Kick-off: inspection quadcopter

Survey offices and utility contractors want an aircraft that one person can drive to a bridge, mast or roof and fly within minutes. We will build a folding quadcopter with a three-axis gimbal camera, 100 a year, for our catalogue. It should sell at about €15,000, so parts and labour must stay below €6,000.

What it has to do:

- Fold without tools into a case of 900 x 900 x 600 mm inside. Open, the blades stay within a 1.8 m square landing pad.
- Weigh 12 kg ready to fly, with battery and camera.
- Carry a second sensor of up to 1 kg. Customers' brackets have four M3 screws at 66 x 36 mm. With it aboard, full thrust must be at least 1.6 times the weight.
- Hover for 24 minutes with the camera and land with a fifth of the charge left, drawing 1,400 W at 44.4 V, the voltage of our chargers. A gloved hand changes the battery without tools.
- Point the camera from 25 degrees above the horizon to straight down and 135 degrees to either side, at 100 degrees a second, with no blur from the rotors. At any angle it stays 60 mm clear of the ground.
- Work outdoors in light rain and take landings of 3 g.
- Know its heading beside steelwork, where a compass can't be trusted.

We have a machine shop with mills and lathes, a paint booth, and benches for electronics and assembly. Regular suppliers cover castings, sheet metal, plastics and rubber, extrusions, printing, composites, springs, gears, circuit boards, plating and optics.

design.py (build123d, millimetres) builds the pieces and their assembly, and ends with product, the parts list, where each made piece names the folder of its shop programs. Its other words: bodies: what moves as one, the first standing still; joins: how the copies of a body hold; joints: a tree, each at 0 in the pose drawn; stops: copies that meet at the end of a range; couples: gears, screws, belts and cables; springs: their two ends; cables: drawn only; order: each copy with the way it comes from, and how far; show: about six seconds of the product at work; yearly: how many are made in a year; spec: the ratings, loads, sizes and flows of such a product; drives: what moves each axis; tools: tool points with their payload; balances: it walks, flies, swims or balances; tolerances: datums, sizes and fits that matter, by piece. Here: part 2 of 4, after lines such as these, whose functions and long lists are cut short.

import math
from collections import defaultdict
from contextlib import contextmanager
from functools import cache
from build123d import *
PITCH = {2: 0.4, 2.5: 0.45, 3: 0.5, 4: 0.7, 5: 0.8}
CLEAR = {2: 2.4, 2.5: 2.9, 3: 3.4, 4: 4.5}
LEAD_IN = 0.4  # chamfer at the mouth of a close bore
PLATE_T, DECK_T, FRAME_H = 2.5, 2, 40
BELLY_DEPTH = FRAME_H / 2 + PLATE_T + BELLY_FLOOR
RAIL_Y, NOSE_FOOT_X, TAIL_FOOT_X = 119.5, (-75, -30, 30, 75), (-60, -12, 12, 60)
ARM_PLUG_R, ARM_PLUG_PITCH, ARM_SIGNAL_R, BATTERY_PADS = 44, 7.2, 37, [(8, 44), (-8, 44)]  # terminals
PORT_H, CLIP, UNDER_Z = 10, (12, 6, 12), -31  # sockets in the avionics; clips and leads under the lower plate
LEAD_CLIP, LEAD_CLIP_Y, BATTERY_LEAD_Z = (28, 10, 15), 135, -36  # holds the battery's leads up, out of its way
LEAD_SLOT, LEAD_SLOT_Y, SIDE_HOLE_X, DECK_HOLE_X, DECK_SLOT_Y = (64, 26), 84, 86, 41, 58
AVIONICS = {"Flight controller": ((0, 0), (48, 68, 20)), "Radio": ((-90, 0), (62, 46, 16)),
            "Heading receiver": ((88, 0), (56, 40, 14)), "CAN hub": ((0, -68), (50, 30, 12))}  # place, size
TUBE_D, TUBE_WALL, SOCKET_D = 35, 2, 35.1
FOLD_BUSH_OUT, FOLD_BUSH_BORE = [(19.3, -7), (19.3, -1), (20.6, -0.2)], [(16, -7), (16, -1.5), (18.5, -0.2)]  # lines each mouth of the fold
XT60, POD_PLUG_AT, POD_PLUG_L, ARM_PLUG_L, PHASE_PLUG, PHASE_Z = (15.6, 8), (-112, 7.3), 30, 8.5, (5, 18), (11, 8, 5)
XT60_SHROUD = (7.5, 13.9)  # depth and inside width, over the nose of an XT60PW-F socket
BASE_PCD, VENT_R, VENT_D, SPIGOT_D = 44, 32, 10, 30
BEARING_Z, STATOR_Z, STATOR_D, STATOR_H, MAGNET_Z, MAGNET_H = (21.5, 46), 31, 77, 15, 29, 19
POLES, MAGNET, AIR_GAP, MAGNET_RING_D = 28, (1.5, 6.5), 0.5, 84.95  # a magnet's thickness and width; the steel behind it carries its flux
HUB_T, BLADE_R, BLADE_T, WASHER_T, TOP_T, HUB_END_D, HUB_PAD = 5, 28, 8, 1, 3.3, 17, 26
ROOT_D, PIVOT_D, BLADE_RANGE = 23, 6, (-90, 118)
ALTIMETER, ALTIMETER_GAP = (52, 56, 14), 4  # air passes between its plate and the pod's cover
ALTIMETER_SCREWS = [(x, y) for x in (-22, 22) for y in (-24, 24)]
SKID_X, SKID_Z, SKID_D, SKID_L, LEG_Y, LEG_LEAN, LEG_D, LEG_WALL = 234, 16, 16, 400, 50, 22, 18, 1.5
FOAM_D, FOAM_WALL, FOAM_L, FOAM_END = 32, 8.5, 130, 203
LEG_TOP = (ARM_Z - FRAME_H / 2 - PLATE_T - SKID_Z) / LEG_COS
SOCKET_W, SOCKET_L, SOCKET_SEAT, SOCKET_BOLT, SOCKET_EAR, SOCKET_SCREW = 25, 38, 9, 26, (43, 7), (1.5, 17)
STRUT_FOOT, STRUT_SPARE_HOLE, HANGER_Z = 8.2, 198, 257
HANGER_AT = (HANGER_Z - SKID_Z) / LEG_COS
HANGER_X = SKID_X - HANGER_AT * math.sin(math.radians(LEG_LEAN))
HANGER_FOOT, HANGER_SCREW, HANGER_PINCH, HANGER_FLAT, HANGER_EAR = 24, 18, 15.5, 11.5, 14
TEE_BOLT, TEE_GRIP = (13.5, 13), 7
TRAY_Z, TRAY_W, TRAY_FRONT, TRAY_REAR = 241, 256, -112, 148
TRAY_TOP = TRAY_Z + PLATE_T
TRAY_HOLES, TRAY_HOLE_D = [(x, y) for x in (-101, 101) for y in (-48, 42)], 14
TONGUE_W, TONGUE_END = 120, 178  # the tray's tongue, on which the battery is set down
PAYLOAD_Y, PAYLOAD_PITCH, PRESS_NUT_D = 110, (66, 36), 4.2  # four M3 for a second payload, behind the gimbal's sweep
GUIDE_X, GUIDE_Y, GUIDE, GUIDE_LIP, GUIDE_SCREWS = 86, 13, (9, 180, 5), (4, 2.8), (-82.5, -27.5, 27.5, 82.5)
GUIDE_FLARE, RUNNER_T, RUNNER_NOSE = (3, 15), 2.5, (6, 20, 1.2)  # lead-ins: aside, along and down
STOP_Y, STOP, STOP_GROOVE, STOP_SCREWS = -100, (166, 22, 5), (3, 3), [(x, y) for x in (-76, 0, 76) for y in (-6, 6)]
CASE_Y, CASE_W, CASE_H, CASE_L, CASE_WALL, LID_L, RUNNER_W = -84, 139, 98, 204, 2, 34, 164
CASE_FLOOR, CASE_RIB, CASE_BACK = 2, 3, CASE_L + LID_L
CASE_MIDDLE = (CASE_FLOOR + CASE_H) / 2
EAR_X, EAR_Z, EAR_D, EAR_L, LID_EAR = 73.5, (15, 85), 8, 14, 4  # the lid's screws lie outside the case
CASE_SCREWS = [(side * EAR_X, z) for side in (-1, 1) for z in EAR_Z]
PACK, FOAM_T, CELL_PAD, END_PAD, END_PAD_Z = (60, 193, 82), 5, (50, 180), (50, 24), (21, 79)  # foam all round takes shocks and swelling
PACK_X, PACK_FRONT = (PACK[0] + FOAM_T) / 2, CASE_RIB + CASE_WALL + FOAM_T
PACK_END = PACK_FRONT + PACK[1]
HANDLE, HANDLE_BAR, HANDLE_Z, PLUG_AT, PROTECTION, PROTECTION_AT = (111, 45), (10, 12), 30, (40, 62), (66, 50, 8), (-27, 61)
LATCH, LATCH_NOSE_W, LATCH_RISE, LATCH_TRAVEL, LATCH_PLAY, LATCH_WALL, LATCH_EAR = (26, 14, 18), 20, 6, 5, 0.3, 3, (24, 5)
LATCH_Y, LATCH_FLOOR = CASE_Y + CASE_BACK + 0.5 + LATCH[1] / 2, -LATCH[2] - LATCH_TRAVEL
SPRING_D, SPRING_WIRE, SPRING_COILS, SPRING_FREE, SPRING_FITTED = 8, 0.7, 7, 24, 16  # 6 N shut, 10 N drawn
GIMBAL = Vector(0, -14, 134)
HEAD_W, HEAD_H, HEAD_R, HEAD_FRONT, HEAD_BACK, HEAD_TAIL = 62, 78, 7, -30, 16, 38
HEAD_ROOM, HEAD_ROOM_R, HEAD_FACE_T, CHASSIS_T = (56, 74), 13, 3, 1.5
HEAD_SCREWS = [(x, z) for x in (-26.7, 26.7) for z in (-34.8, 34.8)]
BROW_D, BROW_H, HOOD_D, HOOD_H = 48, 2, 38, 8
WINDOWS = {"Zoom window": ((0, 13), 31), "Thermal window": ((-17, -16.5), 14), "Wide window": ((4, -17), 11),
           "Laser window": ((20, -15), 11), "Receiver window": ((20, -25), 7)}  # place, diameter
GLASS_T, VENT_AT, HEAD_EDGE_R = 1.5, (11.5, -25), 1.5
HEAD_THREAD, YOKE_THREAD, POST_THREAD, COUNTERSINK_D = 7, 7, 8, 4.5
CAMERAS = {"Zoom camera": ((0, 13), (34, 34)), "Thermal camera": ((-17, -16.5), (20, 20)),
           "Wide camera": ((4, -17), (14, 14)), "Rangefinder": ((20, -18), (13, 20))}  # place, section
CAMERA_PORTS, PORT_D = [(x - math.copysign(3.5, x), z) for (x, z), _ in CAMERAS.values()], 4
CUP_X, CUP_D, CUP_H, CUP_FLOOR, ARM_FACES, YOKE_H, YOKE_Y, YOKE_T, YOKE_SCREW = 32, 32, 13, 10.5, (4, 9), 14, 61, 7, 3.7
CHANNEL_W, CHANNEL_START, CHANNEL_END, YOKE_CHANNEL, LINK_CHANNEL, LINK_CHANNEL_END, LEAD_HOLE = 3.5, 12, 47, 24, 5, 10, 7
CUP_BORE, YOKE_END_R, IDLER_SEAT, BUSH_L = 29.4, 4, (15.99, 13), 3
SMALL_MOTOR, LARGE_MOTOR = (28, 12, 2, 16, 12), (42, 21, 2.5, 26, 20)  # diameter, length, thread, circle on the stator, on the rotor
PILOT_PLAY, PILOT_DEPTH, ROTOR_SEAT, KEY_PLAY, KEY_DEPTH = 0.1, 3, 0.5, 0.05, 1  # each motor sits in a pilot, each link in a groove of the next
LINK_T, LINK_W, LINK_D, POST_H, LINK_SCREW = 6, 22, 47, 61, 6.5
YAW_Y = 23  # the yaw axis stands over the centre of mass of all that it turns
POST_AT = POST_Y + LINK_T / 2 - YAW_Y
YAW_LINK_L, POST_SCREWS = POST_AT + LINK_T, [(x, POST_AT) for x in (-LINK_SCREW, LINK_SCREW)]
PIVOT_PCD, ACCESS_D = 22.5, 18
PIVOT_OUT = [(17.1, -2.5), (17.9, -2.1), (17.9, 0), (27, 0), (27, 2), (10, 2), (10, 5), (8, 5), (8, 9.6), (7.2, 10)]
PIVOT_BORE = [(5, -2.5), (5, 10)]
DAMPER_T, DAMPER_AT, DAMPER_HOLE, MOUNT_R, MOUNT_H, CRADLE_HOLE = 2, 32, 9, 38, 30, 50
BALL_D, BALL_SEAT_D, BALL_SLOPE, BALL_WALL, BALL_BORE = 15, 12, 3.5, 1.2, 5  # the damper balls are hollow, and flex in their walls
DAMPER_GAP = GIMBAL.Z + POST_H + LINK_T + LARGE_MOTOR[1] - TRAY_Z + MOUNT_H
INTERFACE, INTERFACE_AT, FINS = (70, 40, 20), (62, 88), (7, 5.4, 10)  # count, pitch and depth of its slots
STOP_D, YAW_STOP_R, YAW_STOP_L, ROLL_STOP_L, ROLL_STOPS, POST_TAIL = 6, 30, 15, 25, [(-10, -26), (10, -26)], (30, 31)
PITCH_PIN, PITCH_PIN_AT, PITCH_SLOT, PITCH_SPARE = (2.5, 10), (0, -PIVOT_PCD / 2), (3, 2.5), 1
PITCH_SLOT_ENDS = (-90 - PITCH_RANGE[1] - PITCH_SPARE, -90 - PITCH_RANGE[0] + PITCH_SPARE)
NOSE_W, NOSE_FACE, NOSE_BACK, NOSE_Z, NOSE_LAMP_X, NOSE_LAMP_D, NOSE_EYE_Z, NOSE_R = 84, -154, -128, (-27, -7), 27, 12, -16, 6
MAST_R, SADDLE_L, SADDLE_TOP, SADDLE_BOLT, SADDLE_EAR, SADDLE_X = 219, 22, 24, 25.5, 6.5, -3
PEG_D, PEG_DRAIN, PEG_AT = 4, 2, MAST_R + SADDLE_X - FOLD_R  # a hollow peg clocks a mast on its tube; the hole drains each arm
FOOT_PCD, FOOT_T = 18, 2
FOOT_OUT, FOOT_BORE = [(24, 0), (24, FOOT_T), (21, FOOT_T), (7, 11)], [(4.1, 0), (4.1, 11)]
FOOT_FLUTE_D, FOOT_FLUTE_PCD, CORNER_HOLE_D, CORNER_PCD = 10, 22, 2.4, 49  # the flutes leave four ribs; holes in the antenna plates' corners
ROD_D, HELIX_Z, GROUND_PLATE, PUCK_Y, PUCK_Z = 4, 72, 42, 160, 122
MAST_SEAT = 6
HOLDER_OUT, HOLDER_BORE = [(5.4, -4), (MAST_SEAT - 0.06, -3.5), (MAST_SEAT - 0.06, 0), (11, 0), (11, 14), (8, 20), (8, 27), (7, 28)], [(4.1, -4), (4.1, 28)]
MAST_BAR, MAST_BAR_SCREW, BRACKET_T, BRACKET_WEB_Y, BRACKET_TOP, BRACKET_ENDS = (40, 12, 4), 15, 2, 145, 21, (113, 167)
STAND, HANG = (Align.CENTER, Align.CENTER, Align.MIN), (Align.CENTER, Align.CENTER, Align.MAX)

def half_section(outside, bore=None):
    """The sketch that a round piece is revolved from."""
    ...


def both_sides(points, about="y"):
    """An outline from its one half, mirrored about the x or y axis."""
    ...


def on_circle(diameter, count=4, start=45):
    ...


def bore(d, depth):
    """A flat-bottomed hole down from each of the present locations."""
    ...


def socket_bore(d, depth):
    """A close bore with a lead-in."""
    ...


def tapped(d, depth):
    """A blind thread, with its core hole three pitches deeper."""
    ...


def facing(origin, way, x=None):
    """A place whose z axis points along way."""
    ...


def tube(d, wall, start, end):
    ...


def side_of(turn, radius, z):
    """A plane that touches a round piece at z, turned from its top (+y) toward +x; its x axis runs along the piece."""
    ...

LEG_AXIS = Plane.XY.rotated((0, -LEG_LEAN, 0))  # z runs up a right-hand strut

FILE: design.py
@cache
def make_leg_socket():
    """The origin is where the strut's axis meets the lower plate"""
    with BuildPart() as socket:
        with Locations(LEG_AXIS.offset(-SOCKET_L)):
            Box(SOCKET_W, SOCKET_EAR[0], 2 * SOCKET_L, align=STAND)
            with Locations(Rot(180, 0, 0)):
                socket_bore(LEG_D + 0.1, SOCKET_L - SOCKET_SEAT)
        split(bisect_by=Plane.XY, keep=Keep.BOTTOM)
        with Locations(*[(0, side * (SOCKET_W / 2 + 10), -SOCKET_EAR[1]) for side in (-1, 1)]):
            Box(80, 20, 60, align=HANG, mode=Mode.SUBTRACT)
        with Locations(facing(LEG_AXIS.offset(-SOCKET_BOLT).origin, (0, 1, 0))):
            Hole(CLEAR[3] / 2)
        with Locations(*[(SOCKET_SCREW[0], side * SOCKET_SCREW[1]) for side in (-1, 1)]):
            Hole(4 / 2)
    return socket.part


STRUT_HOLES = (STRUT_SPARE_HOLE, HANGER_AT, LEG_TOP - SOCKET_BOLT)


@cache
def make_strut():
    with BuildPart() as strut:
        revolve(tube(LEG_D, LEG_WALL, STRUT_FOOT, LEG_TOP - SOCKET_SEAT), Axis.Z)
        with Locations(*[side_of(0, 0, z) for z in STRUT_HOLES]):
            Hole(CLEAR[3] / 2)
    return strut.part


@cache
def make_skid():
    with BuildPart() as skid:
        revolve(tube(SKID_D, LEG_WALL, -SKID_L / 2, SKID_L / 2), Axis.Z)
        with Locations(*[side_of(90, 0, z) for z in (-LEG_Y, LEG_Y)]):
            Hole(PEG_D / 2)
    return skid.part


@cache
def make_skid_sleeve():
    with BuildPart() as sleeve:
        revolve(tube(FOAM_D, FOAM_WALL, 0, FOAM_L), Axis.Z)
    return sleeve.part


@cache
def make_tee_half():
    """The strut runs along z, the skid along y."""
    bolts = [facing((0, side * TEE_BOLT[0], TEE_BOLT[1]), (1, 0, 0)) for side in (-1, 1)]
    with BuildPart() as tee:
        Cylinder(SKID_D / 2 + 2.5, 38, rotation=(90, 0, 0))
        Cylinder(LEG_D / 2 + 2.5, 28, align=STAND)
        with Locations(*bolts):
            Cylinder(4.5, TEE_GRIP, align=STAND)
            Hole(CLEAR[3] / 2)
        Cylinder(SKID_D / 2, 40, rotation=(90, 0, 0), mode=Mode.SUBTRACT)
        with Locations((0, 0, STRUT_FOOT - 3)):
            Cylinder(LEG_D / 2, 30, align=STAND, mode=Mode.SUBTRACT)
        split(bisect_by=Plane.YZ.offset(0.4))
        with Locations(Plane.YZ.offset(SKID_D / 2 - LEG_WALL)):  # locates the skid
            Cylinder((PEG_D - 0.1) / 2, LEG_WALL + 1, align=STAND)
    return tee.part


@cache
def make_tray_hanger():
    """A slit collar on the strut, with a foot from which the tray hangs."""
    sole = TRAY_TOP - HANGER_Z
    with BuildPart() as hanger:
        with Locations((-HANGER_FOOT, 0, sole)):
            Box(HANGER_FOOT - 9, 16, 20, align=(Align.MIN, Align.CENTER, Align.MIN))
        with Locations(LEG_AXIS):
            Cylinder(LEG_D / 2 + 3.5, 20)
            with Locations((HANGER_PINCH - 1, 0, 0)):
                Box(11, HANGER_EAR, 14)
                Box(14, 1.2, 22, mode=Mode.SUBTRACT)
            Hole(LEG_D / 2)
            with Locations(*[(0, side * (HANGER_FLAT + 1), 0) for side in (-1, 1)]):
                Box(12, 2, 22, mode=Mode.SUBTRACT)
            with Locations(*[facing((x, 0, 0), (0, 1, 0)) for x in (0, HANGER_PINCH)]):
                Hole(CLEAR[3] / 2)
        with Locations(facing((-HANGER_SCREW, 0, sole), (0, 0, -1))):
            bore(5, 10)
    return hanger.part


HANGER_SCREWS = [(i * (HANGER_X - HANGER_SCREW), j * LEG_Y) for i in (-1, 1) for j in (-1, 1)]
GUIDE_BOLTS = [(side * (GUIDE_X + 1), GUIDE_Y + y) for side in (-1, 1) for y in GUIDE_SCREWS]
STOP_BOLTS = [(x, STOP_Y + y) for x, y in STOP_SCREWS]
MOUNT = on_circle(2 * MOUNT_R, start=0)
MOUNT_SCREWS = [(x, GIMBAL.Y + YAW_Y + y) for x, y in MOUNT]
PAYLOAD_NUTS = [(i * PAYLOAD_PITCH[0] / 2, PAYLOAD_Y + j * PAYLOAD_PITCH[1] / 2) for i in (-1, 1) for j in (-1, 1)]
LATCH_BOLTS = [(side * LATCH_EAR[0], LATCH_Y) for side in (-1, 1)]


@cache
def make_tray():
    with BuildPart() as tray:
        with BuildSketch() as outline:
            Polygon(*both_sides([(TRAY_W / 2, TRAY_FRONT), (TRAY_W / 2, TRAY_REAR), (TONGUE_W / 2, TRAY_REAR), (TONGUE_W / 2, TONGUE_END)]), align=None)
            fillet(outline.vertices(), 5)
            with Locations(*TRAY_HOLES):
                Circle(TRAY_HOLE_D / 2, mode=Mode.SUBTRACT)
            with Locations((0, LATCH_Y)):
                RectangleRounded(LATCH_NOSE_W + 2 * LATCH_PLAY, LATCH[1] + 2 * LATCH_PLAY, 2.3, mode=Mode.SUBTRACT)
        extrude(amount=PLATE_T)
        with Locations(*HANGER_SCREWS):
            Hole(CLEAR[4] / 2)
        with Locations(*GUIDE_BOLTS, *STOP_BOLTS, *MOUNT_SCREWS, *LATCH_BOLTS):
            Hole(CLEAR[3] / 2)
        with Locations(*PAYLOAD_NUTS):
            Hole(PRESS_NUT_D / 2)
    return tray.part


@cache
def make_battery_guide():
    """Its lip, on the -x side, lies over the battery's runner; the rebate under the lip flares at both ends."""
    wall, end = 1 - GUIDE[0] / 2, GUIDE[1] / 2
    with BuildPart() as guide:
        with BuildSketch():
            with Locations((-GUIDE_LIP[0] / 2 + 1, 0)):
                RectangleRounded(GUIDE[0] + GUIDE_LIP[0] - 2, GUIDE[1], 3)
        extrude(amount=GUIDE[2])
        with BuildSketch():
            Polygon(*both_sides([(wall, end - GUIDE_FLARE[1]), (wall + GUIDE_FLARE[0], end), (-GUIDE[0], end)], "x"), align=None)
        extrude(amount=GUIDE_LIP[1], mode=Mode.SUBTRACT)
        with Locations(*[(1, y) for y in GUIDE_SCREWS]):
            Hole(CLEAR[3] / 2)
    return guide.part


@cache
def make_battery_stop():
    with BuildPart() as stop:
        with BuildSketch():
            RectangleRounded(*STOP[:2], 3)
        extrude(amount=STOP[2])
        with Locations((0, 0, STOP[2])):
            Box(STOP[0] + 2, *STOP_GROOVE, align=HANG, mode=Mode.SUBTRACT)
        with Locations(*STOP_SCREWS):
            Hole(CLEAR[3] / 2)
    return stop.part


def case_section(y, inset=0):
    with BuildSketch(Plane.XZ.offset(-y)) as section:
        with Locations((0, CASE_MIDDLE)):
            RectangleRounded(CASE_W - 2 * inset, CASE_H - CASE_FLOOR - 2 * inset, 3 - inset)
    return section.sketch


def case_ears():
    with BuildSketch(Plane.XZ.offset(-CASE_L)) as ears:
        with Locations(*[(0, z) for z in EAR_Z]):
            SlotCenterToCenter(2 * EAR_X, EAR_D)
    return ears.sketch


@cache
def make_battery_case():
    """y = 0 is the ribbed face, z = 0 the tray."""
    nose, edge, (aside, along, down) = STOP_Y + STOP[1] / 2 - CASE_Y, RUNNER_W / 2, RUNNER_NOSE
    with BuildPart() as case:
        with BuildSketch():  # the runners
            Polygon((edge - 20, nose), (edge - aside, nose), (edge, nose + along), (edge, nose + CASE_L), (edge - 20, nose + CASE_L), align=None)
            mirror(about=Plane.YZ)
        extrude(amount=RUNNER_T)
        with BuildSketch(Plane.YZ):
            Polygon((nose, RUNNER_T - down), (nose + along, RUNNER_T), (nose, RUNNER_T), align=None)
        extrude(amount=edge, both=True, mode=Mode.SUBTRACT)
        with Locations(*[(x, 4, 0) for x in (-50, -17, 17, 50)]):  # bearers under the floor
            Box(2, CASE_L - 4, CASE_FLOOR, align=(Align.CENTER, Align.MIN, Align.MIN))
        extrude(case_section(0), amount=-CASE_L)
        extrude(case_ears(), amount=EAR_L)
        extrude(case_section(CASE_RIB + CASE_WALL, CASE_WALL), amount=-CASE_L, mode=Mode.SUBTRACT)
        with BuildSketch(Plane.XZ):  # the fields between the ribs
            with Locations((0, CASE_MIDDLE)):
                Rectangle(CASE_W - 4, CASE_H - 6)
            with Locations((0, 45)):
                with GridLocations(0, 22.5, 1, 3):
                    Rectangle(CASE_W, 1.5, mode=Mode.SUBTRACT)
                with GridLocations(42, 0, 3, 1):
                    Rectangle(1.5, 2 * CASE_H, mode=Mode.SUBTRACT)
                with GridLocations(0, 45, 1, 2):
                    Rectangle(2 * CASE_W, 1.5, rotation=42, mode=Mode.SUBTRACT)
                    Rectangle(2 * CASE_W, 1.5, rotation=-42, mode=Mode.SUBTRACT)
        extrude(amount=-CASE_RIB, mode=Mode.SUBTRACT)
        with Locations(*[facing((x, CASE_L, z), (0, 1, 0)) for x, z in CASE_SCREWS]):
            bore(2.3, EAR_L - 3)
    return case.part


@cache
def make_battery_lid():
    """Deep enough for the leads' bends; drawn in the case's coordinates"""
    buffer, high = PACK_END + FOAM_T, END_PAD_Z[0] + END_PAD[1] / 2 - CASE_FLOOR
    with BuildPart() as lid:
        extrude(case_section(CASE_L), amount=-LID_L)
        extrude(case_ears(), amount=-LID_EAR)
        extrude(case_section(CASE_L, CASE_WALL), amount=CASE_WALL - LID_L, mode=Mode.SUBTRACT)
        with Locations(*[facing((x, CASE_L + LID_EAR, z), (0, 1, 0)) for x, z in CASE_SCREWS]):
            bore(3.2, LID_EAR)
        with Locations((-PACK_X, buffer, CASE_FLOOR), (PACK_X, buffer, CASE_FLOOR)):  # a buffer with two ribs behind each pack
            Box(END_PAD[0], CASE_WALL, high, align=(Align.CENTER, Align.MIN, Align.MIN))
            with GridLocations(END_PAD[0] - 20, 0, 2, 1):
                Box(CASE_WALL, CASE_BACK - buffer, high, align=(Align.CENTER, Align.MIN, Align.MIN))
        with BuildSketch(Plane.XY.offset(CASE_FLOOR)):  # vents, in the floor
            with Locations((-PACK_X, CASE_BACK - 14), (PACK_X, CASE_BACK - 14)):
                with GridLocations(0, 6, 1, 3):
                    SlotOverall(22, 2.5)
        extrude(amount=CASE_WALL, mode=Mode.SUBTRACT)
        with BuildSketch(Plane.XY.offset(HANDLE_Z)):  # a handle for a gloved hand
            with Locations((0, CASE_BACK)):
                RectangleRounded(HANDLE[0] + 2 * HANDLE_BAR[0], 2 * (HANDLE[1] + HANDLE_BAR[0]), 10 + HANDLE_BAR[0])
                RectangleRounded(HANDLE[0], 2 * HANDLE[1], 10, mode=Mode.SUBTRACT)
            split(bisect_by=Plane.XZ.offset(-CASE_BACK), keep=Keep.BOTTOM)
        extrude(amount=HANDLE_BAR[1])
        fillet([edge for edge in lid.edges() if edge.center().Y > CASE_BACK + 1 and edge.bounding_box().size.Z < 0.01], 3)
        with Locations((PLUG_AT[0], CASE_BACK, PLUG_AT[1])):
            Box(24.2, 6, 12.2, mode=Mode.SUBTRACT)
    return lid.part


def foam_pad(size):
    with BuildPart() as pad:
        with BuildSketch():
            RectangleRounded(*size, 3)
        extrude(amount=FOAM_T)
    return pad.part


@cache
def make_cell_pad():
    return foam_pad(CELL_PAD)


@cache
def make_end_pad():
    return foam_pad(END_PAD)


@cache
def make_latch_bolt():
    """Its shoulders stop under the tray, at z = 0. The battery's front edge rides down the bevel, and the square face holds the lid"""
    top, half = PLATE_T + LATCH_RISE, LATCH[1] / 2
    with BuildPart() as bolt:
        with BuildSketch():
            RectangleRounded(*LATCH[:2], 2)
        extrude(amount=-LATCH[2])
        with BuildSketch():
            RectangleRounded(LATCH_NOSE_W, LATCH[1], 2)
        extrude(amount=top)
        with BuildSketch(Plane.YZ):
            Polygon((1.5 - half, top), (half, PLATE_T + 0.5), (half, top), align=None)
        extrude(amount=LATCH_NOSE_W, both=True, mode=Mode.SUBTRACT)
        with Locations(facing((0, 0, -LATCH[2]), (0, 0, -1))):
            bore(SPRING_D + 0.6, SPRING_FITTED - LATCH_TRAVEL)
            bore(5, SPRING_FITTED - LATCH_TRAVEL + 10)
    return bolt.part


@cache
def make_latch_housing():
    """Guides the bolt under the tray; its floor seats the spring and ends the travel"""
    room = [size + 2 * LATCH_PLAY for size in LATCH[:2]]
    with BuildPart() as housing:
        with BuildSketch():
            RectangleRounded(room[0] + 2 * LATCH_WALL, room[1] + 2 * LATCH_WALL, 2 + LATCH_WALL)
        extrude(amount=LATCH_FLOOR - LATCH_WALL)
        with BuildSketch():
            SlotCenterToCenter(2 * LATCH_EAR[0], LATCH[1])
        extrude(amount=-LATCH_EAR[1])
        with BuildSketch():
            RectangleRounded(*room, 2 + LATCH_PLAY)
        extrude(amount=LATCH_FLOOR, mode=Mode.SUBTRACT)
        Hole(5 / 2)
        with Locations((-LATCH_EAR[0], 0), (LATCH_EAR[0], 0)):
            Hole(CLEAR[3] / 2)
    return housing.part


@cache
def make_latch_spring():
    with BuildPart() as spring:
        revolve(tube(SPRING_D, SPRING_WIRE, 0, SPRING_FITTED), Axis.Z)
    return spring.part


# ---------------------------------------------------------------- Gimbal
def head_section(y, size=(HEAD_W, HEAD_H), radius=HEAD_R):
    with BuildSketch(Plane.XZ.offset(-y)) as section:
        RectangleRounded(*size, radius)
    return section.sketch


@cache
def make_camera_shell():
    with BuildPart() as shell:
        extrude(head_section(HEAD_BACK), amount=HEAD_BACK - HEAD_FRONT)
        fillet(shell.faces().sort_by(Axis.Y)[0].edges(), HEAD_EDGE_R)
        with BuildSketch(Plane.XZ.offset(-HEAD_FRONT)):
            with Locations(WINDOWS["Zoom window"][0]):
                Circle(BROW_D / 2)
        extrude(amount=BROW_H)
        with BuildSketch(Plane.XZ.offset(-HEAD_FRONT)):
            with Locations(WINDOWS["Zoom window"][0]):
                Circle(HOOD_D / 2)
        extrude(amount=HOOD_H)
        extrude(head_section(HEAD_BACK, HEAD_ROOM, HEAD_ROOM_R), amount=HEAD_BACK - HEAD_FRONT - HEAD_FACE_T, mode=Mode.SUBTRACT)
        for name, ((x, z), d) in WINDOWS.items():
            with Locations(facing((x, HEAD_FRONT - HOOD_H, z), (0, -1, 0))):
                bore(d + 0.1, HOOD_H + GLASS_T + 0.3)
                bore(d - 2, HOOD_H + HEAD_FACE_T)
        with Locations(facing((VENT_AT[0], HEAD_FRONT, VENT_AT[1]), (0, -1, 0))):
            bore(2, 6)
        with Locations(*[facing((x, HEAD_BACK, z), (0, 1, 0)) for x, z in HEAD_SCREWS]):
            tapped(2.5, HEAD_THREAD)
        with Locations(Plane.YZ.offset(HEAD_W / 2)):  # the pitch motor's seat
            bore(SMALL_MOTOR[0] + PILOT_PLAY, ROTOR_SEAT)
            bore(LEAD_HOLE, 4)
            with Locations(*on_circle(SMALL_MOTOR[4])):
                bore(CLEAR[2], 4)
        with Locations(facing((-HEAD_W / 2, 0, 0), (-1, 0, 0), (0, 1, 0))):  # the pivot's seat
            bore(ACCESS_D, 4)
            with Locations(*on_circle(PIVOT_PCD)):
                bore(2, 4)
            with Locations(PITCH_PIN_AT):
                bore(PITCH_PIN[0] - 0.02, 4)
    return shell.part


def camera_screws(name):
    (x, z), (_, high) = CAMERAS[name]
    return [(x, z + side * (high / 2 - 3)) for side in (-1, 1)]


@cache
def make_camera_chassis():
    """Its x and y are the head's x and z"""
    with BuildPart() as chassis:
        with BuildSketch():
            RectangleRounded(HEAD_W, HEAD_H, HEAD_R)
            with Locations((-23, 14), (23, 14)):
                SlotOverall(26, 7, rotation=90, mode=Mode.SUBTRACT)
            with Locations((0, -32)):
                SlotOverall(30, 6, mode=Mode.SUBTRACT)
            with Locations(*CAMERA_PORTS):
                Circle(PORT_D / 2, mode=Mode.SUBTRACT)
        extrude(amount=CHASSIS_T)
        with Locations(*HEAD_SCREWS):
            Hole(CLEAR[2.5] / 2)
        with Locations(*[at for name in CAMERAS for at in camera_screws(name)]):
            Hole(CLEAR[2] / 2)
    return chassis.part


@cache
def make_camera_cover():
    """Rounded behind, so that it clears the yoke at every tilt"""
    front = HEAD_BACK + CHASSIS_T
    with BuildPart() as cover:
        for wall, mode, seat in ((0, Mode.ADD, front + 3), (2, Mode.SUBTRACT, front)):
            with BuildPart(mode=mode):
                with BuildSketch(Plane.YZ):
                    RectangleRounded(2 * (HEAD_TAIL - wall), HEAD_H + 1 - 2 * wall, 19 - wall)
                extrude(amount=HEAD_W, both=True)
                extrude(head_section(front, (HEAD_W - 2 * wall, HEAD_H - 2 * wall), HEAD_R - wall), amount=-HEAD_TAIL, mode=Mode.INTERSECT)
                with BuildSketch(Plane.XZ.offset(-seat)):  # a niche for each screw
                    with Locations(*[(x + math.copysign(5, x), z + math.copysign(5, z)) for x, z in HEAD_SCREWS]):
                        RectangleRounded(16.4 + 2 * wall, 16.4 + 2 * wall, 3.2 + wall)
                extrude(amount=-HEAD_TAIL, mode=Mode.SUBTRACT)
        with Locations(*[facing((x, front, z), (0, 1, 0)) for x, z in HEAD_SCREWS]):
            Hole(CLEAR[2.5] / 2)
    return cover.part


@cache
def make_pitch_pivot():
    with BuildPart() as pivot:
        revolve(half_section(PIVOT_OUT, PIVOT_BORE), Axis.Z)
        with Locations(*on_circle(PIVOT_PCD)):
            Hole(CLEAR[2] / 2)
        with Locations(PITCH_PIN_AT):
            Hole((PITCH_PIN[0] + 0.2) / 2)
    return pivot.part


YOKE_END, YOKE_SCREWS = YOKE_Y + 4, [(YOKE_Y - YOKE_T / 2, side * YOKE_SCREW) for side in (-1, 1)]


def yoke_arm(motor):
    """A cup on the pitch axis (z, outward) and an arm that runs aft along x, with a channel for the lead."""
    with BuildPart() as arm:
        with BuildSketch(Plane.XY.offset(ARM_FACES[0])) as outline:
            Circle(CUP_D / 2)
            Rectangle(YOKE_END, YOKE_H, align=(Align.MIN, Align.CENTER))
            fillet(outline.vertices().filter_by(lambda corner: 0 < corner.X < CUP_D and abs(corner.Y) > 1), 3.5)
            Circle(CUP_D / 2 - 0.5, mode=Mode.SUBTRACT)
            Rectangle(2 * YOKE_END, 2 * CUP_D, align=(Align.MAX, Align.CENTER), mode=Mode.SUBTRACT)
        extrude(amount=ARM_FACES[1] - ARM_FACES[0])
        fillet(arm.edges().filter_by(Axis.Y).group_by(Axis.X)[-1].sort_by(Axis.Z)[-1], YOKE_END_R)
        Cylinder(CUP_D / 2, CUP_H, align=STAND)
        floor = CUP_FLOOR - PILOT_DEPTH if motor else ARM_FACES[0]
        with Locations(Rot(180, 0, 0)):
            bore(CUP_BORE, floor)
        with Locations(facing((0, 0, floor), (0, 0, -1))):  # the stator's pilot, or the seat of the idler bearing
            if motor:
                socket_bore(SMALL_MOTOR[0] + PILOT_PLAY, PILOT_DEPTH)
            else:
                socket_bore(IDLER_SEAT[0], ARM_FACES[1] - floor)
                bore(IDLER_SEAT[1], CUP_FLOOR - floor)
        if not motor:
            with BuildSketch(Plane.XY.offset(floor)):  # the pitch stop's slot
                SlotArc(CenterArc((0, 0), PIVOT_PCD / 2, PITCH_SLOT_ENDS[0], PITCH_SLOT_ENDS[1] - PITCH_SLOT_ENDS[0], mode=Mode.PRIVATE), PITCH_SLOT[0])
            extrude(amount=PITCH_SLOT[1], dir=(0, 0, 1), mode=Mode.SUBTRACT)
        with Locations((YOKE_Y - YOKE_T / 2, 0, ARM_FACES[0])):  # the yoke bar's groove
            Box(YOKE_T + KEY_PLAY, 2 * YOKE_H, KEY_DEPTH, align=STAND, mode=Mode.SUBTRACT)
        with BuildSketch(Plane.XY.offset(ARM_FACES[1] - 2)):
            SlotCenterPoint(((CHANNEL_END + CHANNEL_START) / 2, 0), (CHANNEL_END, 0), CHANNEL_W)
        with BuildSketch(Plane.XY.offset(CUP_FLOOR)):
            SlotCenterPoint((CUP_D / 4, 0), (0, 0), CHANNEL_W)
        extrude(amount=CUP_H, mode=Mode.SUBTRACT)
        with Locations((CHANNEL_END, 0)):
            Hole(LEAD_HOLE / 2)
        with Locations(*YOKE_SCREWS):
            Hole(CLEAR[2.5] / 2)
        if motor:
            with Locations(*[(x, y, CUP_H) for x, y in on_circle(SMALL_MOTOR[3])]):
                CounterSinkHole(CLEAR[2] / 2, COUNTERSINK_D / 2, counter_sink_angle=90)
    return arm.part


@cache
def make_motor_arm():
    return yoke_arm(True)


@cache
def make_idler_arm():
    return yoke_arm(False)


YOKE_W = 2 * (CUP_X + ARM_FACES[0] + KEY_DEPTH)


def motor_pilot():
    """The section of the rim that centres a large motor on z = 0."""
    d = LARGE_MOTOR[0] + PILOT_PLAY
    return half_section([(LINK_D - 1, 0), (LINK_D - 1, PILOT_DEPTH)], [(d, 0), (d, PILOT_DEPTH - LEAD_IN), (d + 2 * LEAD_IN, PILOT_DEPTH)])


@cache
def make_yoke_bar():
    """z = 0 lies on the roll motor's rotor"""
    with BuildPart() as bar:
        with BuildSketch() as outline:
            Rectangle(YOKE_W, YOKE_H)
            Circle(LINK_D / 2)
            fillet(outline.vertices().filter_by(lambda corner: abs(corner.X) < LINK_D / 2), 5)
        extrude(amount=-YOKE_T)
        revolve(motor_pilot(), Axis.Z)
        with BuildSketch(Plane.XY.offset(-YOKE_T)):
            SlotCenterToCenter(2 * YOKE_CHANNEL, CHANNEL_W)
        extrude(amount=2, mode=Mode.SUBTRACT)
        Hole(LEAD_HOLE / 2)
        with Locations(*on_circle(LARGE_MOTOR[4])):
            Hole(CLEAR[2.5] / 2)
        with Locations(*[facing((side * YOKE_W / 2, y, -YOKE_T / 2), (side, 0, 0)) for side in (-1, 1) for _, y in YOKE_SCREWS]):
            tapped(2.5, YOKE_THREAD)
    return bar.part


def motor_link(length, channel, circle, tail=None):
    """A seat for a gimbal motor at z = 0, on a bar along y with a channel in its back"""
    with BuildPart() as link:
        with BuildSketch() as outline:
            Circle(LINK_D / 2)
            Rectangle(LINK_W, length, align=(Align.CENTER, Align.MIN))
            if tail:
                RectangleRounded(*tail, 5, align=(Align.CENTER, Align.MAX))
            fillet(outline.vertices().filter_by(lambda corner: abs(corner.Y) > 1 and abs(math.hypot(corner.X, corner.Y) - LINK_D / 2) < 0.01), 8)
        extrude(amount=-LINK_T)
        revolve(motor_pilot(), Axis.Z)
        with BuildSketch(Plane.XY.offset(-LINK_T)):
            SlotCenterPoint((0, channel / 2), (0, 0), LINK_CHANNEL)
        extrude(amount=LINK_T / 2, mode=Mode.SUBTRACT)
        Hole(LEAD_HOLE / 2)
        with Locations(*on_circle(circle)):
            Hole(CLEAR[2.5] / 2)
    return link.part


POST_L, POST_HOLE, YAW_CHANNEL = POST_H + KEY_DEPTH, POST_H - LINK_CHANNEL_END, POST_AT - LINK_CHANNEL_END


@cache
def make_roll_post():
    with BuildPart() as post:
        add(motor_link(POST_L, POST_HOLE, LARGE_MOTOR[3], POST_TAIL))
        with Locations((0, POST_HOLE)):
            Hole(LEAD_HOLE / 2)
        with Locations(*ROLL_STOPS):
            Hole(CLEAR[3] / 2)
        with Locations(*[facing((x, POST_L, -LINK_T / 2), (0, 1, 0)) for x in (-LINK_SCREW, LINK_SCREW)]):
            tapped(3, POST_THREAD)
    return post.part


@cache
def make_yaw_link():
    with BuildPart() as link:
        add(motor_link(YAW_LINK_L, YAW_CHANNEL, LARGE_MOTOR[4]))
        with Locations((0, POST_AT, -LINK_T)):  # the post's groove
            Box(2 * LINK_W, LINK_T + KEY_PLAY, KEY_DEPTH, align=STAND, mode=Mode.SUBTRACT)
        with Locations(*POST_SCREWS):
            Hole(CLEAR[3] / 2)
    return link.part


DAMPERS, YAW_STOP = [(x, y) for x in (-DAMPER_AT, DAMPER_AT) for y in (-DAMPER_AT, DAMPER_AT)], (0, -YAW_STOP_R)


@cache
def make_damper_plate():
    """Carries the yaw motor, and stands on the dampers, clear of the cradle's standoffs"""
    with BuildPart() as plate:
        with BuildSketch():
            RectangleRounded(2 * DAMPER_AT + 18, 2 * DAMPER_AT + 18, 9)
            with PolarLocations(MOUNT_R + 10, 4):
                SlotCenterToCenter(20, 14, mode=Mode.SUBTRACT)
            with Locations(*DAMPERS):
                Circle(DAMPER_HOLE / 2, mode=Mode.SUBTRACT)
            Circle(7, mode=Mode.SUBTRACT)
        extrude(amount=DAMPER_T)
        with Locations(*on_circle(LARGE_MOTOR[3])):
            Hole(CLEAR[2.5] / 2)
    return plate.part


@cache
def make_damper_cradle():
    """Hangs from the tray round the yaw motor, under the damper plate, so that the gimbal's weight presses the dampers"""
    with BuildPart() as cradle:
        with BuildSketch():
            RectangleRounded(2 * MOUNT_R + 12, 2 * MOUNT_R + 12, 12)
            with Locations(*DAMPERS):
                Circle(DAMPER_HOLE / 2, mode=Mode.SUBTRACT)
            Circle(CRADLE_HOLE / 2, mode=Mode.SUBTRACT)
        extrude(amount=DAMPER_T)
        with Locations(*MOUNT, YAW_STOP):
            Hole(CLEAR[3] / 2)
    return cradle.part

# ---------------------------------------------------------------- Nose camera and masts
@cache
def make_nose_housing():
    low, high = NOSE_Z
    with BuildPart() as nose:
        with BuildSketch(Plane.XZ.offset(-NOSE_BACK)):
            with Locations((0, (low + high) / 2)):
                RectangleRounded(NOSE_W, high - low, NOSE_R)
        extrude(amount=NOSE_BACK - NOSE_FACE)
        fillet(nose.faces().sort_by(Axis.Y)[0].edges(), 1.5)
        fillet(nose.faces().sort_by(Axis.Y)[-1].edges(), NOSE_R - 1)
        with BuildSketch(Plane.XY.offset(low)):  # tongue under the belly
            with Locations((0, -RAIL_Y - 5)):
                RectangleRounded(70, 20, 3)
            with Locations(*[(x, -RAIL_Y) for x in NOSE_FOOT_X[1:3]]):
                Circle(CLEAR[3] / 2, mode=Mode.SUBTRACT)
        extrude(amount=-BELLY_DEPTH - low)
        with Locations(*[facing((x, NOSE_FACE, NOSE_EYE_Z), (0, -1, 0)) for x in (-NOSE_LAMP_X, NOSE_LAMP_X)]):
            bore(NOSE_LAMP_D + 0.2, 10)
            bore(5, 22)
        with Locations((0, NOSE_FACE, NOSE_EYE_Z - 0.5)):
            Box(16, 34, 15, mode=Mode.SUBTRACT)
        with Locations(facing((0, NOSE_FACE, NOSE_EYE_Z), (0, -1, 0))):
            bore(5, 22)
        with Locations(*[(x, NOSE_FACE + 20, high) for x in (-NOSE_LAMP_X, 0, NOSE_LAMP_X)]):  # ways for the leads
            bore(4, high - NOSE_EYE_Z)
    return nose.part


def saddle(platform):
    """Half of a mast's clamp on a rear arm, which runs along x."""
    with BuildPart() as half:
        with BuildSketch():
            with Locations((SADDLE_X, 0)):
                SlotCenterToCenter(2 * SADDLE_BOLT, 10, rotation=90)
        extrude(amount=SADDLE_EAR)
        with Locations((SADDLE_X, 0, 0)):
            Cylinder(TUBE_D / 2 + 3, SADDLE_L, rotation=(0, 90, 0))
            if platform:
                Box(SADDLE_L, 28, SADDLE_TOP, align=STAND)
            Cylinder(TUBE_D / 2, SADDLE_L, rotation=(0, 90, 0), mode=Mode.SUBTRACT)
            with Locations((0, SADDLE_BOLT), (0, -SADDLE_BOLT)):
                Hole(CLEAR[3] / 2)
        split(bisect_by=Plane.XY.offset(0.5))
        if platform:
            with Locations((0, 0, SADDLE_TOP)):
                Box(28, 28, 3.4, align=HANG)
                with Locations(*on_circle(FOOT_PCD)):
                    bore(1.7, 5.5)
        else:
            with Locations((SADDLE_X, 0, TUBE_D / 2 - TUBE_WALL)):
                Cylinder((PEG_D - 0.1) / 2, TUBE_WALL + 1, align=STAND)
                Hole(PEG_DRAIN / 2)
    return half.part


@cache
def make_mast_saddle():
    return saddle(True)


@cache
def make_saddle_cap():
    return saddle(False)


@cache
def make_mast_foot():
    with BuildPart() as foot:
        revolve(half_section(FOOT_OUT, FOOT_BORE), Axis.Z)
        with BuildSketch(Plane.XY.offset(FOOT_T)):
            with Locations(*on_circle(FOOT_FLUTE_PCD)):
                Circle(FOOT_FLUTE_D / 2)
        extrude(amount=FOOT_OUT[-1][1], mode=Mode.SUBTRACT)
        with Locations(*on_circle(FOOT_PCD)):
            Hole(CLEAR[2.5] / 2)
    return foot.part


SIDE_MAST_L, CENTRE_MAST_L = HELIX_Z - DECK_T - SADDLE_TOP, PUCK_Z - BRACKET_TOP - MAST_BAR[2]


@cache
def make_side_mast():
    with BuildPart() as mast:
        Cylinder(ROD_D / 2, SIDE_MAST_L, align=STAND)
    return mast.part


@cache
def make_centre_mast():
    with BuildPart() as mast:
        Cylinder(ROD_D / 2, CENTRE_MAST_L, align=STAND)
    return mast.part


@cache
def make_antenna_plate():
    with BuildPart() as plate:
        with BuildSketch():
            RectangleRounded(GROUND_PLATE, GROUND_PLATE, 4)
        extrude(amount=DECK_T)
        with Locations(*on_circle(FOOT_PCD)):
            Hole(CLEAR[2.5] / 2)
        with Locations(*on_circle(CORNER_PCD)):
            Hole(CORNER_HOLE_D / 2)
    return plate.part


@cache
def make_mast_holder():
    with BuildPart() as holder:
        revolve(half_section(HOLDER_OUT, HOLDER_BORE), Axis.Z)
    return holder.part


@cache
def make_mast_bar():
    with BuildPart() as bar:
        with BuildSketch():
            RectangleRounded(*MAST_BAR[:2], 3)
        extrude(amount=MAST_BAR[2])
        Hole(MAST_SEAT / 2)
        with Locations((MAST_BAR_SCREW, 0), (-MAST_BAR_SCREW, 0)):
            Hole(CLEAR[3] / 2)
    return bar.part


@cache
def make_mast_bracket():
    """A Z of sheet from under the belly up behind the canopy"""
    t, web, low = BRACKET_T, BRACKET_WEB_Y, -BELLY_DEPTH
    with BuildPart() as bracket:
        with BuildSketch(Plane.YZ) as side:
            Polygon((BRACKET_ENDS[0], low - t), (web + t, low - t), (web + t, BRACKET_TOP - t), (BRACKET_ENDS[1], BRACKET_TOP - t),
                    (BRACKET_ENDS[1], BRACKET_TOP), (web, BRACKET_TOP), (web, low), (BRACKET_ENDS[0], low), align=None)
            for radius, corners in ((t, [(web, low), (web + t, BRACKET_TOP - t)]), (2 * t, [(web + t, low - t), (web, BRACKET_TOP)])):
                fillet([v for v in side.vertices() if (round(v.X, 3), round(v.Y, 3)) in corners], radius)
        extrude(amount=MAST_BAR[0] / 2, both=True)
        with Locations(*[(x, RAIL_Y) for x in TAIL_FOOT_X[1:3]], (MAST_BAR_SCREW, PUCK_Y), (-MAST_BAR_SCREW, PUCK_Y)):
            Hole(CLEAR[3] / 2)
    return bracket.part


# ---------------------------------------------------------------- Bought parts
HEADS = {"ISO7380": {2.5: (4.7, 1.4, 1.5), 3: (5.7, 1.65, 2), 4: (7.6, 2.2, 2.5), 5: (9.5, 2.75, 3)},
         "ISO4762": {2: (3.8, 2, 1.5), 3: (5.5, 3, 2.5), 4: (7, 4, 3)}, "ISO10642": {2: (4.48, 1.24, 1.3)},
         "TAPPING": {2.2: (4.2, 1.8, 1.3), 2.9: (5.5, 2.4, 2)}}  # diameter, height, key
NUTS = {"ISO10511 M3": (3, 5.5, 2.4, 4), "ISO4035 M6x0.75": (6, 10, 3, 3)}  # thread, flats, hexagon, height
BEARINGS = {"6901": (12, 15.8, 24, 6), "688": (8, 10.6, 16, 5)}  # bore, inner ring, outside, width


def screw_size(standard):
    return tuple(float(n) for n in standard.split()[1].lstrip("M").split("x"))


def key_socket(z, flats, depth):
    with BuildSketch(Plane.XY.offset(z - depth)) as socket:
        RegularPolygon(flats / 2, 6, major_radius=False)
    return socket.sketch


@cache
def make_screw(standard):
    kind, (d, length) = standard.split()[0], screw_size(standard)
    head, high, key = HEADS[kind][d]
    tip = [(0.2 * d, -length), (d, 0.8 * d - length)] if kind == "TAPPING" else [(0.77 * d, -length), (d, 0.12 * d - length)]
    top = {"ISO7380": [(d, 0), (head, 0), (head, 0.15 * high), (0.88 * head, 0.5 * high), (0.55 * head, high)],
           "ISO10642": [(d, -high), (head, 0)]}.get(kind, [(d, 0), (head, 0), (head, 0.8 * high), (0.85 * head, high)])
    with BuildPart() as screw:
        revolve(half_section(tip + top), Axis.Z)
        extrude(key_socket(top[-1][1], key, 0.55 * high), amount=high, mode=Mode.SUBTRACT)
    return screw.part


@cache
def make_nut(standard):
    d, flats, hexagon, high = NUTS[standard]
    with BuildPart() as nut:
        extrude(key_socket(0, flats, 0), amount=hexagon)
        Cylinder(0.46 * flats, high, align=STAND)
        Hole(d / 2)
    return nut.part


@cache
def make_ring(inside, outside, low, high):
    """A washer, bush, insert or bearing ring, without its knurl or balls"""
    with BuildPart() as ring:
        revolve(half_section([(outside, low), (outside, high)], [(inside, low), (inside, high)]), Axis.Z)
    return ring.part


def make_bearing(size, inner):
    bore_d, between, outside, width = BEARINGS[size]
    return make_ring(bore_d, between, 0, width) if inner else make_ring(between + 0.04, outside, 0, width)


def make_window(name):
    return make_round((WINDOWS[name][1], 0), (WINDOWS[name][1], GLASS_T))


@cache
def make_round(*outside):
    with BuildPart() as part:
        revolve(half_section(list(outside)), Axis.Z)
    return part.part


@cache
def make_sleeve_ring():
    with BuildPart() as ring:
        Torus(22, 1)
    return ring.part


@cache
def make_slot_grommet():
    with BuildPart() as grommet:
        for grow, low, high, mode in ((3, -1, PLATE_T + 1, Mode.ADD), (6, 0, PLATE_T, Mode.SUBTRACT), (0, 0, PLATE_T, Mode.ADD), (-3, -1, PLATE_T + 1, Mode.SUBTRACT)):
            with BuildSketch(Plane.XY.offset(low)):
                SlotOverall(LEAD_SLOT[0] + grow, LEAD_SLOT[1] + grow)
            extrude(amount=high - low, mode=mode)
    return grommet.part


@cache
def make_lead_bush():
    with BuildPart() as bush:
        revolve(half_section([(13, -1), (13, 0), (VENT_D + 0.3, 0), (VENT_D + 0.3, 5), (9.4, 6)], [(8.4, -1), (8.4, 6)]), Axis.Z)
    return bush.part


@cache
def make_fold_bush():
    """Split, and sprung round the threaded leads; the split is left out"""
    with BuildPart() as bush:
        revolve(half_section(FOLD_BUSH_OUT, FOLD_BUSH_BORE), Axis.Z)
    return bush.part


@cache
def make_xt60(length):
    """A plug, or a mated pair, on two leads that run along x"""
    with BuildPart() as plug:
        with BuildSketch(Plane.YZ):
            RectangleRounded(*XT60, 1.5)
            with GridLocations(ARM_PLUG_PITCH, 0, 2, 1):
                Circle(3.6 / 2, mode=Mode.SUBTRACT)
        extrude(amount=length)
    return plug.part


@cache
def make_arm_plug():
    """Its shroud slides over the socket's nose; only the shroud's two sides are drawn"""
    with BuildPart() as plug:
        add(make_xt60(ARM_PLUG_L))
        with BuildSketch(Plane.YZ):
            RectangleRounded(*XT60, 1.5)
            Rectangle(XT60_SHROUD[1], XT60[1], mode=Mode.SUBTRACT)
        extrude(amount=-XT60_SHROUD[0])
    return plug.part


@cache
def make_standoff(length):
    with BuildPart() as standoff:
        extrude(key_socket(0, 5.5, 0), amount=length)
        Hole(3 / 2)
    return standoff.part


def make_dowel(d, length):
    return make_round((0.8 * d, 0), (d, 0.1 * d), (d, length - 0.1 * d), (0.8 * d, length))


@cache
def make_press_nut():
    with BuildPart() as nut:
        revolve(half_section([(PRESS_NUT_D, -0.9), (PRESS_NUT_D, 0), (6.3, 0), (6.3, 1.5)], [(3, -0.9), (3, 1.5)]), Axis.Z)
    return nut.part


KNOB_STUD = 25


@cache
def make_latch_knob():
    with BuildPart() as knob:
        revolve(half_section([(3.2, -KNOB_STUD), (4, 0.5 - KNOB_STUD), (4, 0), (10, 0), (10, 10), (22, 12), (22, 16), (19, 18)]), Axis.Z)
    return knob.part


WAVE_WASHER, WAVE_PRELOAD = (6.4, 12, 0.5, 0.7), 0.3  # bore, outside, strip, gap; gives a blade's pivot its friction
WAVE_GAP = WAVE_WASHER[3]
BLADE_GRIP = 2 * WASHER_T + BLADE_T + TOP_T + WAVE_GAP


@cache
def make_wave_washer(inside, outside, thick, gap):
    """Drawn higher than its gap by its preload."""
    low, high = -WAVE_PRELOAD / 2, gap + WAVE_PRELOAD / 2 - thick
    wave = [(k * outside / 3, low if k % 2 else high) for k in range(-2, 3)]
    with BuildPart() as washer:
        with BuildSketch(Plane.XZ):
            with BuildLine():
                below, above = (Spline(*[(x, z + lift) for x, z in wave], tangents=[(1, 0)] * len(wave)) for lift in (0, thick))
                for end in (0, 1):
                    Line(below @ end, above @ end)
            make_face()
        extrude(amount=outside, both=True)
        add(make_ring(inside, outside, -1, 2), mode=Mode.INTERSECT)
    return washer.part


@cache
def make_blade_screw():
    with BuildPart() as screw:
        revolve(half_section([(4, -BLADE_GRIP - HUB_T), (5, 0.5 - BLADE_GRIP - HUB_T), (5, -BLADE_GRIP), (PIVOT_D, -BLADE_GRIP), (PIVOT_D, 0), (10, 0), (10, 1), (8, 2)]), Axis.Z)
        extrude(key_socket(2, 3, 3), amount=3, mode=Mode.SUBTRACT)
    return screw.part


@cache
def make_stator():
    """24 wound teeth on a laminated ring"""
    with BuildPart() as stator:
        with BuildSketch():
            Circle(STATOR_D / 2)
            Circle(STATOR_D / 2 - 1.5, mode=Mode.SUBTRACT)
            with PolarLocations(STATOR_D / 2, 24, 7.5):
                Rectangle(5, 2, mode=Mode.SUBTRACT)
            Circle(24)
            with PolarLocations(30, 24):
                Rectangle(15, 3)
        extrude(amount=STATOR_H)
        with BuildSketch(Plane.XY.offset(-2)):
            with PolarLocations(30.5, 24):
                Trapezoid(8, 11, 84, rotation=90)
        extrude(amount=STATOR_H + 4)
        Hole(30.05 / 2)
    return stator.part


@cache
def make_magnet_ring():
    """N42SH magnets on the bore of a mild steel ring"""
    face = STATOR_D / 2 + AIR_GAP
    with BuildPart() as ring:
        with BuildSketch():
            Circle(MAGNET_RING_D / 2)
            Circle(face + MAGNET[0], mode=Mode.SUBTRACT)
            with PolarLocations(face + MAGNET[0] / 2, POLES):
                Rectangle(*MAGNET)
        extrude(amount=MAGNET_H)
    return ring.part


def gimbal_motor_half(motor, rotor):
    """The thread, the z of the face and the screw circle of a gimbal motor's half; the stator's face is z = 0."""
    _, length, thread, on_stator, on_rotor = motor
    return (thread, length, on_rotor) if rotor else (thread, 0, on_stator)


@cache
def make_gimbal_motor(motor, rotor):
    d, length = motor[:2]
    thread, face, circle = gimbal_motor_half(motor, rotor)
    with BuildPart() as half:
        if rotor:
            revolve(half_section([(9, 1), (9, 5.3), (d, 5.3), (d, length - 0.6), (d - 1.2, length)], [(5.5, 1), (5.5, length)]), Axis.Z)
        else:
            revolve(tube(d, (d - 9.1) / 2, 0, 5), Axis.Z)
        with Locations(*[facing((x, y, face), (0, 0, 1 if rotor else -1)) for x, y in on_circle(circle)]):
            bore(thread, 4.5)
    return half.part


@cache
def make_damper():
    neck = DAMPER_HOLE
    outside = [(neck, -DAMPER_T - 1.5), (11, -DAMPER_T), (neck, -DAMPER_T), (neck, 0), (BALL_SEAT_D, 0), (BALL_D, BALL_SLOPE)]
    hollow = [(BALL_BORE, -DAMPER_T - 1.5), (BALL_BORE, BALL_WALL), (10.4, BALL_WALL), (BALL_D - 2 * BALL_WALL, BALL_SLOPE)]
    with BuildPart() as damper:
        revolve(half_section(*[half + [(d, DAMPER_GAP - z) for d, z in half[::-1]] for half in (outside, hollow)]), Axis.Z)
    return damper.part


@cache
def make_cable_clip():
    with BuildPart() as clip:
        add(make_box(*CLIP, 1))
        with BuildSketch(Plane.XZ):
            with Locations((0, -FRAME_H / 2 - PLATE_T - UNDER_Z)):
                SlotOverall(8.4, 3.2)
        extrude(amount=CLIP[1], both=True, mode=Mode.SUBTRACT)
    return clip.part


@cache
def make_lead_clip():
    with BuildPart() as clip:
        add(make_box(*LEAD_CLIP, 1))
        with BuildSketch(Plane.XZ):
            with Locations((0, -BELLY_DEPTH - BRACKET_T - BATTERY_LEAD_Z + 3.2)):
                RectangleRounded(22.4, 10.4, 3, align=(Align.CENTER, Align.MAX))
        extrude(amount=LEAD_CLIP[1], both=True, mode=Mode.SUBTRACT)
    return clip.part


@cache
def make_box(x, y, z, radius=2):
    """A cased unit that stands on z = 0."""
    with BuildPart() as unit:
        with BuildSketch():
            RectangleRounded(x, y, radius)
        extrude(amount=z)
    return unit.part


@cache
def make_avionics(name):
    """A cased unit with a row of sockets in each of its four sides; the radio has a fan in its lid"""
    x, y, z = AVIONICS[name][1]
    with BuildPart() as unit:
        add(make_box(x, y, z, 3))
        chamfer(unit.faces().sort_by(Axis.Z)[-1].edges(), 1)
        with Locations((0, 0, PORT_H if z > 15 else z / 2)):
            with GridLocations(11, y, 3, 2):
                Box(9, 6, 4, mode=Mode.SUBTRACT)
            with GridLocations(x, 11, 2, 2):
                Box(6, 9, 4, mode=Mode.SUBTRACT)
        if name == "Radio":
            with BuildSketch(Plane.XY.offset(z)):
                Circle(17)
                Circle(6, mode=Mode.SUBTRACT)
                with PolarLocations(11, 7):
                    Rectangle(14, 1.5, rotation=25, mode=Mode.SUBTRACT)
            extrude(amount=-6, mode=Mode.SUBTRACT)
    return unit.part


@cache
def make_altimeter():
    with BuildPart() as unit:
        add(make_box(*ALTIMETER, 4))
        with Locations(*[(0, side * ALTIMETER[1] / 2, ALTIMETER[2] / 2) for side in (-1, 1)]):
            Box(38, 3, 7, mode=Mode.SUBTRACT)
        with Locations(*[facing((x, y, 0), (0, 0, -1)) for x, y in ALTIMETER_SCREWS]):
            bore(2.5, 5.5)
    return unit.part


@cache
def make_gimbal_interface():
    """Holds the video encoder, whose heat its fins shed outside the camera's head"""
    with BuildPart() as unit:
        add(make_box(*INTERFACE))
        with Locations((0, 0, INTERFACE[2])):
            with GridLocations(0, FINS[1], 1, FINS[0]):
                Box(2 * INTERFACE[0], FINS[1] - 1.6, FINS[2], align=HANG, mode=Mode.SUBTRACT)
        with Locations((0, INTERFACE[1] / 2, 5)):  # the payload's socket
            Box(14, 10, 5, mode=Mode.SUBTRACT)
    return unit.part


CAMERA_L = HEAD_BACK - HEAD_FRONT - HEAD_FACE_T - 0.5


@cache
def make_camera(name):
    """Its back is z = 0, its lens points up"""
    (_, z), (wide, high) = CAMERAS[name]
    with BuildPart() as camera:
        add(make_box(wide, high, CAMERA_L - 10))
        Cylinder(wide / 2 - 1, CAMERA_L, align=STAND)
        with Locations(*[facing((0, at - z, 0), (0, 0, -1)) for _, at in camera_screws(name)]):
            bore(2, 4.5)
    return camera.part


@cache
def make_pilot_camera():
    with BuildPart() as camera:
        add(make_box(15, 14, 12))
        revolve(half_section([(9, 12), (9, 17), (7, 18), (3, 18.5)]), Axis.Z)
    return camera.part


@cache
def make_helix_antenna():
    with BuildPart() as antenna:
        revolve(half_section([(38, 0), (38, 8), (35, 10), (35, 28)]), Axis.Z)
        fillet(antenna.faces().sort_by(Axis.Z)[-1].edges(), 3)
        with Locations(antenna.faces().sort_by(Axis.Z)[-1]):
            bore(25, 0.4)
        with Locations(*[facing((x, y, 0), (0, 0, -1)) for x, y in on_circle(FOOT_PCD)]):
            bore(2.5, 6.5)
    return antenna.part


@cache
def make_satellite_puck():
    with BuildPart() as puck:
        revolve(half_section([(50, 0), (58, 3), (58, 5), (57, 5), (57, 7), (58, 7), (57, 9.5), (50, 12), (38, 13.5), (23, 14), (22, 14.6)]), Axis.Z)
        with Locations((0, 27, 3)):
            add(make_box(11, 12, 7, 4))
        with Locations(*[facing((x, y, 0), (0, 0, -1)) for x, y in on_circle(FOOT_PCD)]):
            bore(2.5, 7)
    return puck.part


@cache
def make_battery_socket():
    with BuildPart() as socket:
        add(make_box(30, 18, 2))
        Box(24, 12, 12, align=HANG)
        Box(20, 8, 16, mode=Mode.SUBTRACT)
    return socket.part


@cache
def make_battery_plug():
    with BuildPart() as plug:
        with Locations((0, 0, 2)):
            add(make_box(24, 12, 16, 3))
            Box(20.04, 8.04, 10, align=HANG)
    return plug.part


# ---------------------------------------------------------------- Parts list
ALU, STRONG_ALU, SHEET_ALU, CARBON, NYLON = "aluminium 6061-T6", "aluminium 7075-T6", "aluminium 5052-H32", "phenolic laminate", "PA12"
ANODISED, WEAVE, DYED, GLOSS = "#2b2c2e anodised aluminium", "#30312f plastic", "#252627 plastic", "#c4cdd1 paint"
MADE = {
    "Canopy": ("ABS", GLOSS), "Belly": ("ABS", GLOSS), "Nose frame": (NYLON, DYED), "Tail frame": (NYLON, DYED),
    "Lower plate": (CARBON, WEAVE), "Deck": (CARBON, WEAVE), "Arm clamp": (ALU, ANODISED), "Clamp cap": (ALU, ANODISED), "Spacer": (ALU, ANODISED),
    "Power board": ("FR4", "green plastic"), "Tape pad": ("foam", "dark grey plastic"),
    "Inner tube": (CARBON, WEAVE), "Outer tube": (CARBON, WEAVE), "Inner hinge": (STRONG_ALU, ANODISED), "Outer hinge": (STRONG_ALU, ANODISED),
    "Lock sleeve": (ALU, ANODISED), "Stop ring": (ALU, ANODISED), "Root collar": ("rubber EPDM", "black rubber"), "Cable grip": ("rubber EPDM", "black rubber"),
    "Pod": (ALU, ANODISED), "Pod cover": (ALU, ANODISED), "Thermal pad": ("silicone", "#7f96b2 plastic"), "Speed controller": ("FR4", "black plastic"),
    "Lamp lens": ("acrylic", "clear"), "Altimeter plate": (CARBON, WEAVE), "Motor base": (ALU, ANODISED), "Bearing spacer": (ALU, "aluminium"), "Shaft spacer": (ALU, "aluminium"),
    "Motor bell": (ALU, ANODISED), "Motor shaft": (STRONG_ALU, ANODISED), "Hub": (STRONG_ALU, ANODISED), "Hub strap": (STRONG_ALU, ANODISED),
    "Leg socket": (ALU, ANODISED), "Strut": (CARBON, WEAVE), "Skid": (CARBON, WEAVE), "Skid sleeve": ("foam", "#3b3b3c plastic"),
    "Tee half": (NYLON, DYED), "Tray hanger": (NYLON, DYED), "Tray": (CARBON, WEAVE), "Battery guide": (NYLON, DYED), "Battery stop": (NYLON, DYED),
    "Battery case": (NYLON, DYED), "Battery lid": (NYLON, DYED), "Cell pad": ("foam", "dark grey plastic"), "End pad": ("foam", "dark grey plastic"),
    "Latch bolt": (NYLON, DYED), "Latch housing": (NYLON, DYED), "Latch spring": ("stainless steel 304", "stainless steel"),
    "Camera shell": (ALU, ANODISED), "Camera chassis": (SHEET_ALU, ANODISED), "Camera cover": (NYLON, DYED), "Pitch pivot": (STRONG_ALU, ANODISED),
    "Motor arm": (ALU, ANODISED), "Idler arm": (ALU, ANODISED), "Yoke bar": (ALU, ANODISED), "Roll post": (ALU, ANODISED), "Yaw link": (ALU, ANODISED),
    "Damper plate": (SHEET_ALU, ANODISED), "Damper cradle": (SHEET_ALU, ANODISED),
    "Nose housing": (NYLON, DYED), "Mast saddle": (NYLON, DYED), "Saddle cap": (NYLON, DYED),
    "Mast foot": (ALU, ANODISED), "Side mast": (CARBON, WEAVE), "Centre mast": (CARBON, WEAVE), "Antenna plate": (CARBON, WEAVE),
    "Mast holder": (ALU, ANODISED), "Mast bar": (ALU, ANODISED), "Mast bracket": (SHEET_ALU, ANODISED)}
SCREWS = {
    "Clamp screw, thread lock": "ISO4762 M4x10", "Cap screw, thread lock": "ISO4762 M4x25", "Deck screw, thread lock": "ISO7380 M3x8", "Altimeter screw, nylon patch": "ISO7380 M3x16",
    "Socket screw, thread lock": "ISO7380 M4x10", "Standoff screw, thread lock": "ISO7380 M3x6",
    "Body screw, nylon patch": "ISO7380 M3x10", "Long body screw, nylon patch": "ISO7380 M3x12", "Canopy screw, nylon patch": "ISO7380 M3x8", "Arm bolt": "ISO4762 M3x45",
    "Leg bolt": "ISO7380 M3x30", "Pinch bolt": "ISO7380 M3x20", "Rail bolt": "ISO7380 M3x14", "Tray screw, thread lock": "ISO7380 M4x10",
    "Motor screw, thread lock": "ISO7380 M3x8", "Shaft screw, thread lock": "ISO7380 M5x10", "Hub screw, thread lock": "ISO4762 M3x12",
    "Small screw, thread lock": "ISO7380 M2.5x6", "Gimbal screw, thread lock": "ISO7380 M2.5x10", "Camera screw, thread lock": "ISO4762 M2x5",
    "Pitch rotor screw, thread lock": "ISO4762 M2x6", "Pitch stator screw, thread lock": "ISO10642 M2x6",
    "Foot screw": "TAPPING 2.2x6.5", "Lid screw": "TAPPING 2.9x13"}
LOCKED, PATCHED = ", thread lock", ", nylon patch"  # liquid lock would crack the ABS shells, so their screws have a patch


def thread(d, start, end, male=False, pitch=None):
    return {"male": male, "d": d, "pitch": pitch or PITCH[d], "from": list(start), "to": list(end)}


def unit(name, grams, finish="black plastic", **more):
    return {"bought": name, "grams": grams, "finish": finish, **more}


def gimbal_motor(name, motor, rotor, grams):
    d, face, circle = gimbal_motor_half(motor, rotor)
    return unit(name, grams, ANODISED, threads=[thread(d, (x, y, face), (x, y, face + (-4.5 if rotor else 4.5))) for x, y in on_circle(circle)])


def camera(name, sold_as, grams):
    return unit(sold_as, grams, threads=[thread(2, (0, z - CAMERAS[name][0][1], 0), (0, z - CAMERAS[name][0][1], 4.5)) for _, z in camera_screws(name)])


def standoff(kind, length, grams):
    return unit(f"{kind} standoff M3 x {length}, aluminium", grams, "aluminium", threads=[thread(3, (0, 0, 0), (0, 0, length))])


# The winding suits the propeller: full throttle gives 3,370 rpm, 2.7 N m and 24 A at 44.4 V, and 3,780 rpm, 3.4 N m and 30 A on a full battery.
KV, VOLTS = 85, 44.4
OUTRUNNER = f"frameless brushless outrunner motor 77 x 15, 28 poles, sensorless, {KV} KV, 0.2 ohm, {VOLTS} V, 1500 W"
GM35, GM22 = (f"brushless gimbal motor {size}, hollow shaft, with magnetic encoder, 12 V" for size in ("3510, 0.17 N m/A, 8 ohm", "2206, 0.08 N m/A, 10 ohm"))
BOUGHT = {
    **{name: {"bought": standard, "finish": "blackened steel" if name.startswith(("Canopy", "Gimbal", "Camera", "Pitch")) else "stainless steel"} for name, standard in SCREWS.items()},
    "Lock nut M3": {"bought": "ISO10511 M3"}, "Antenna nut, thread lock": {"bought": "ISO4035 M6x0.75"},
    "Insert M3": {"bought": "INSERT M3x6"}, "Insert M4": {"bought": "INSERT M4x8"}, "Press nut": {"bought": "CLINCH M3"},
    "Wave washer": unit("wave washer 6.4 x 12 x 0.5, stainless", 0.3, "stainless steel", material="stainless steel 304", flexible=True),  # DIN 137 B
    "Preload spring": unit("bearing preload wave spring 19.5 x 23.6, two nested turns, 100 N at 1.5 mm", 0.7, "stainless steel", material="stainless steel 304", flexible=True),
    **{f"{hand} blade": unit(f"carbon folding propeller blade, 27 inch, {hand}, from a balanced pair", 45, "#3a3937 plastic") for hand in ("CCW", "CW")},
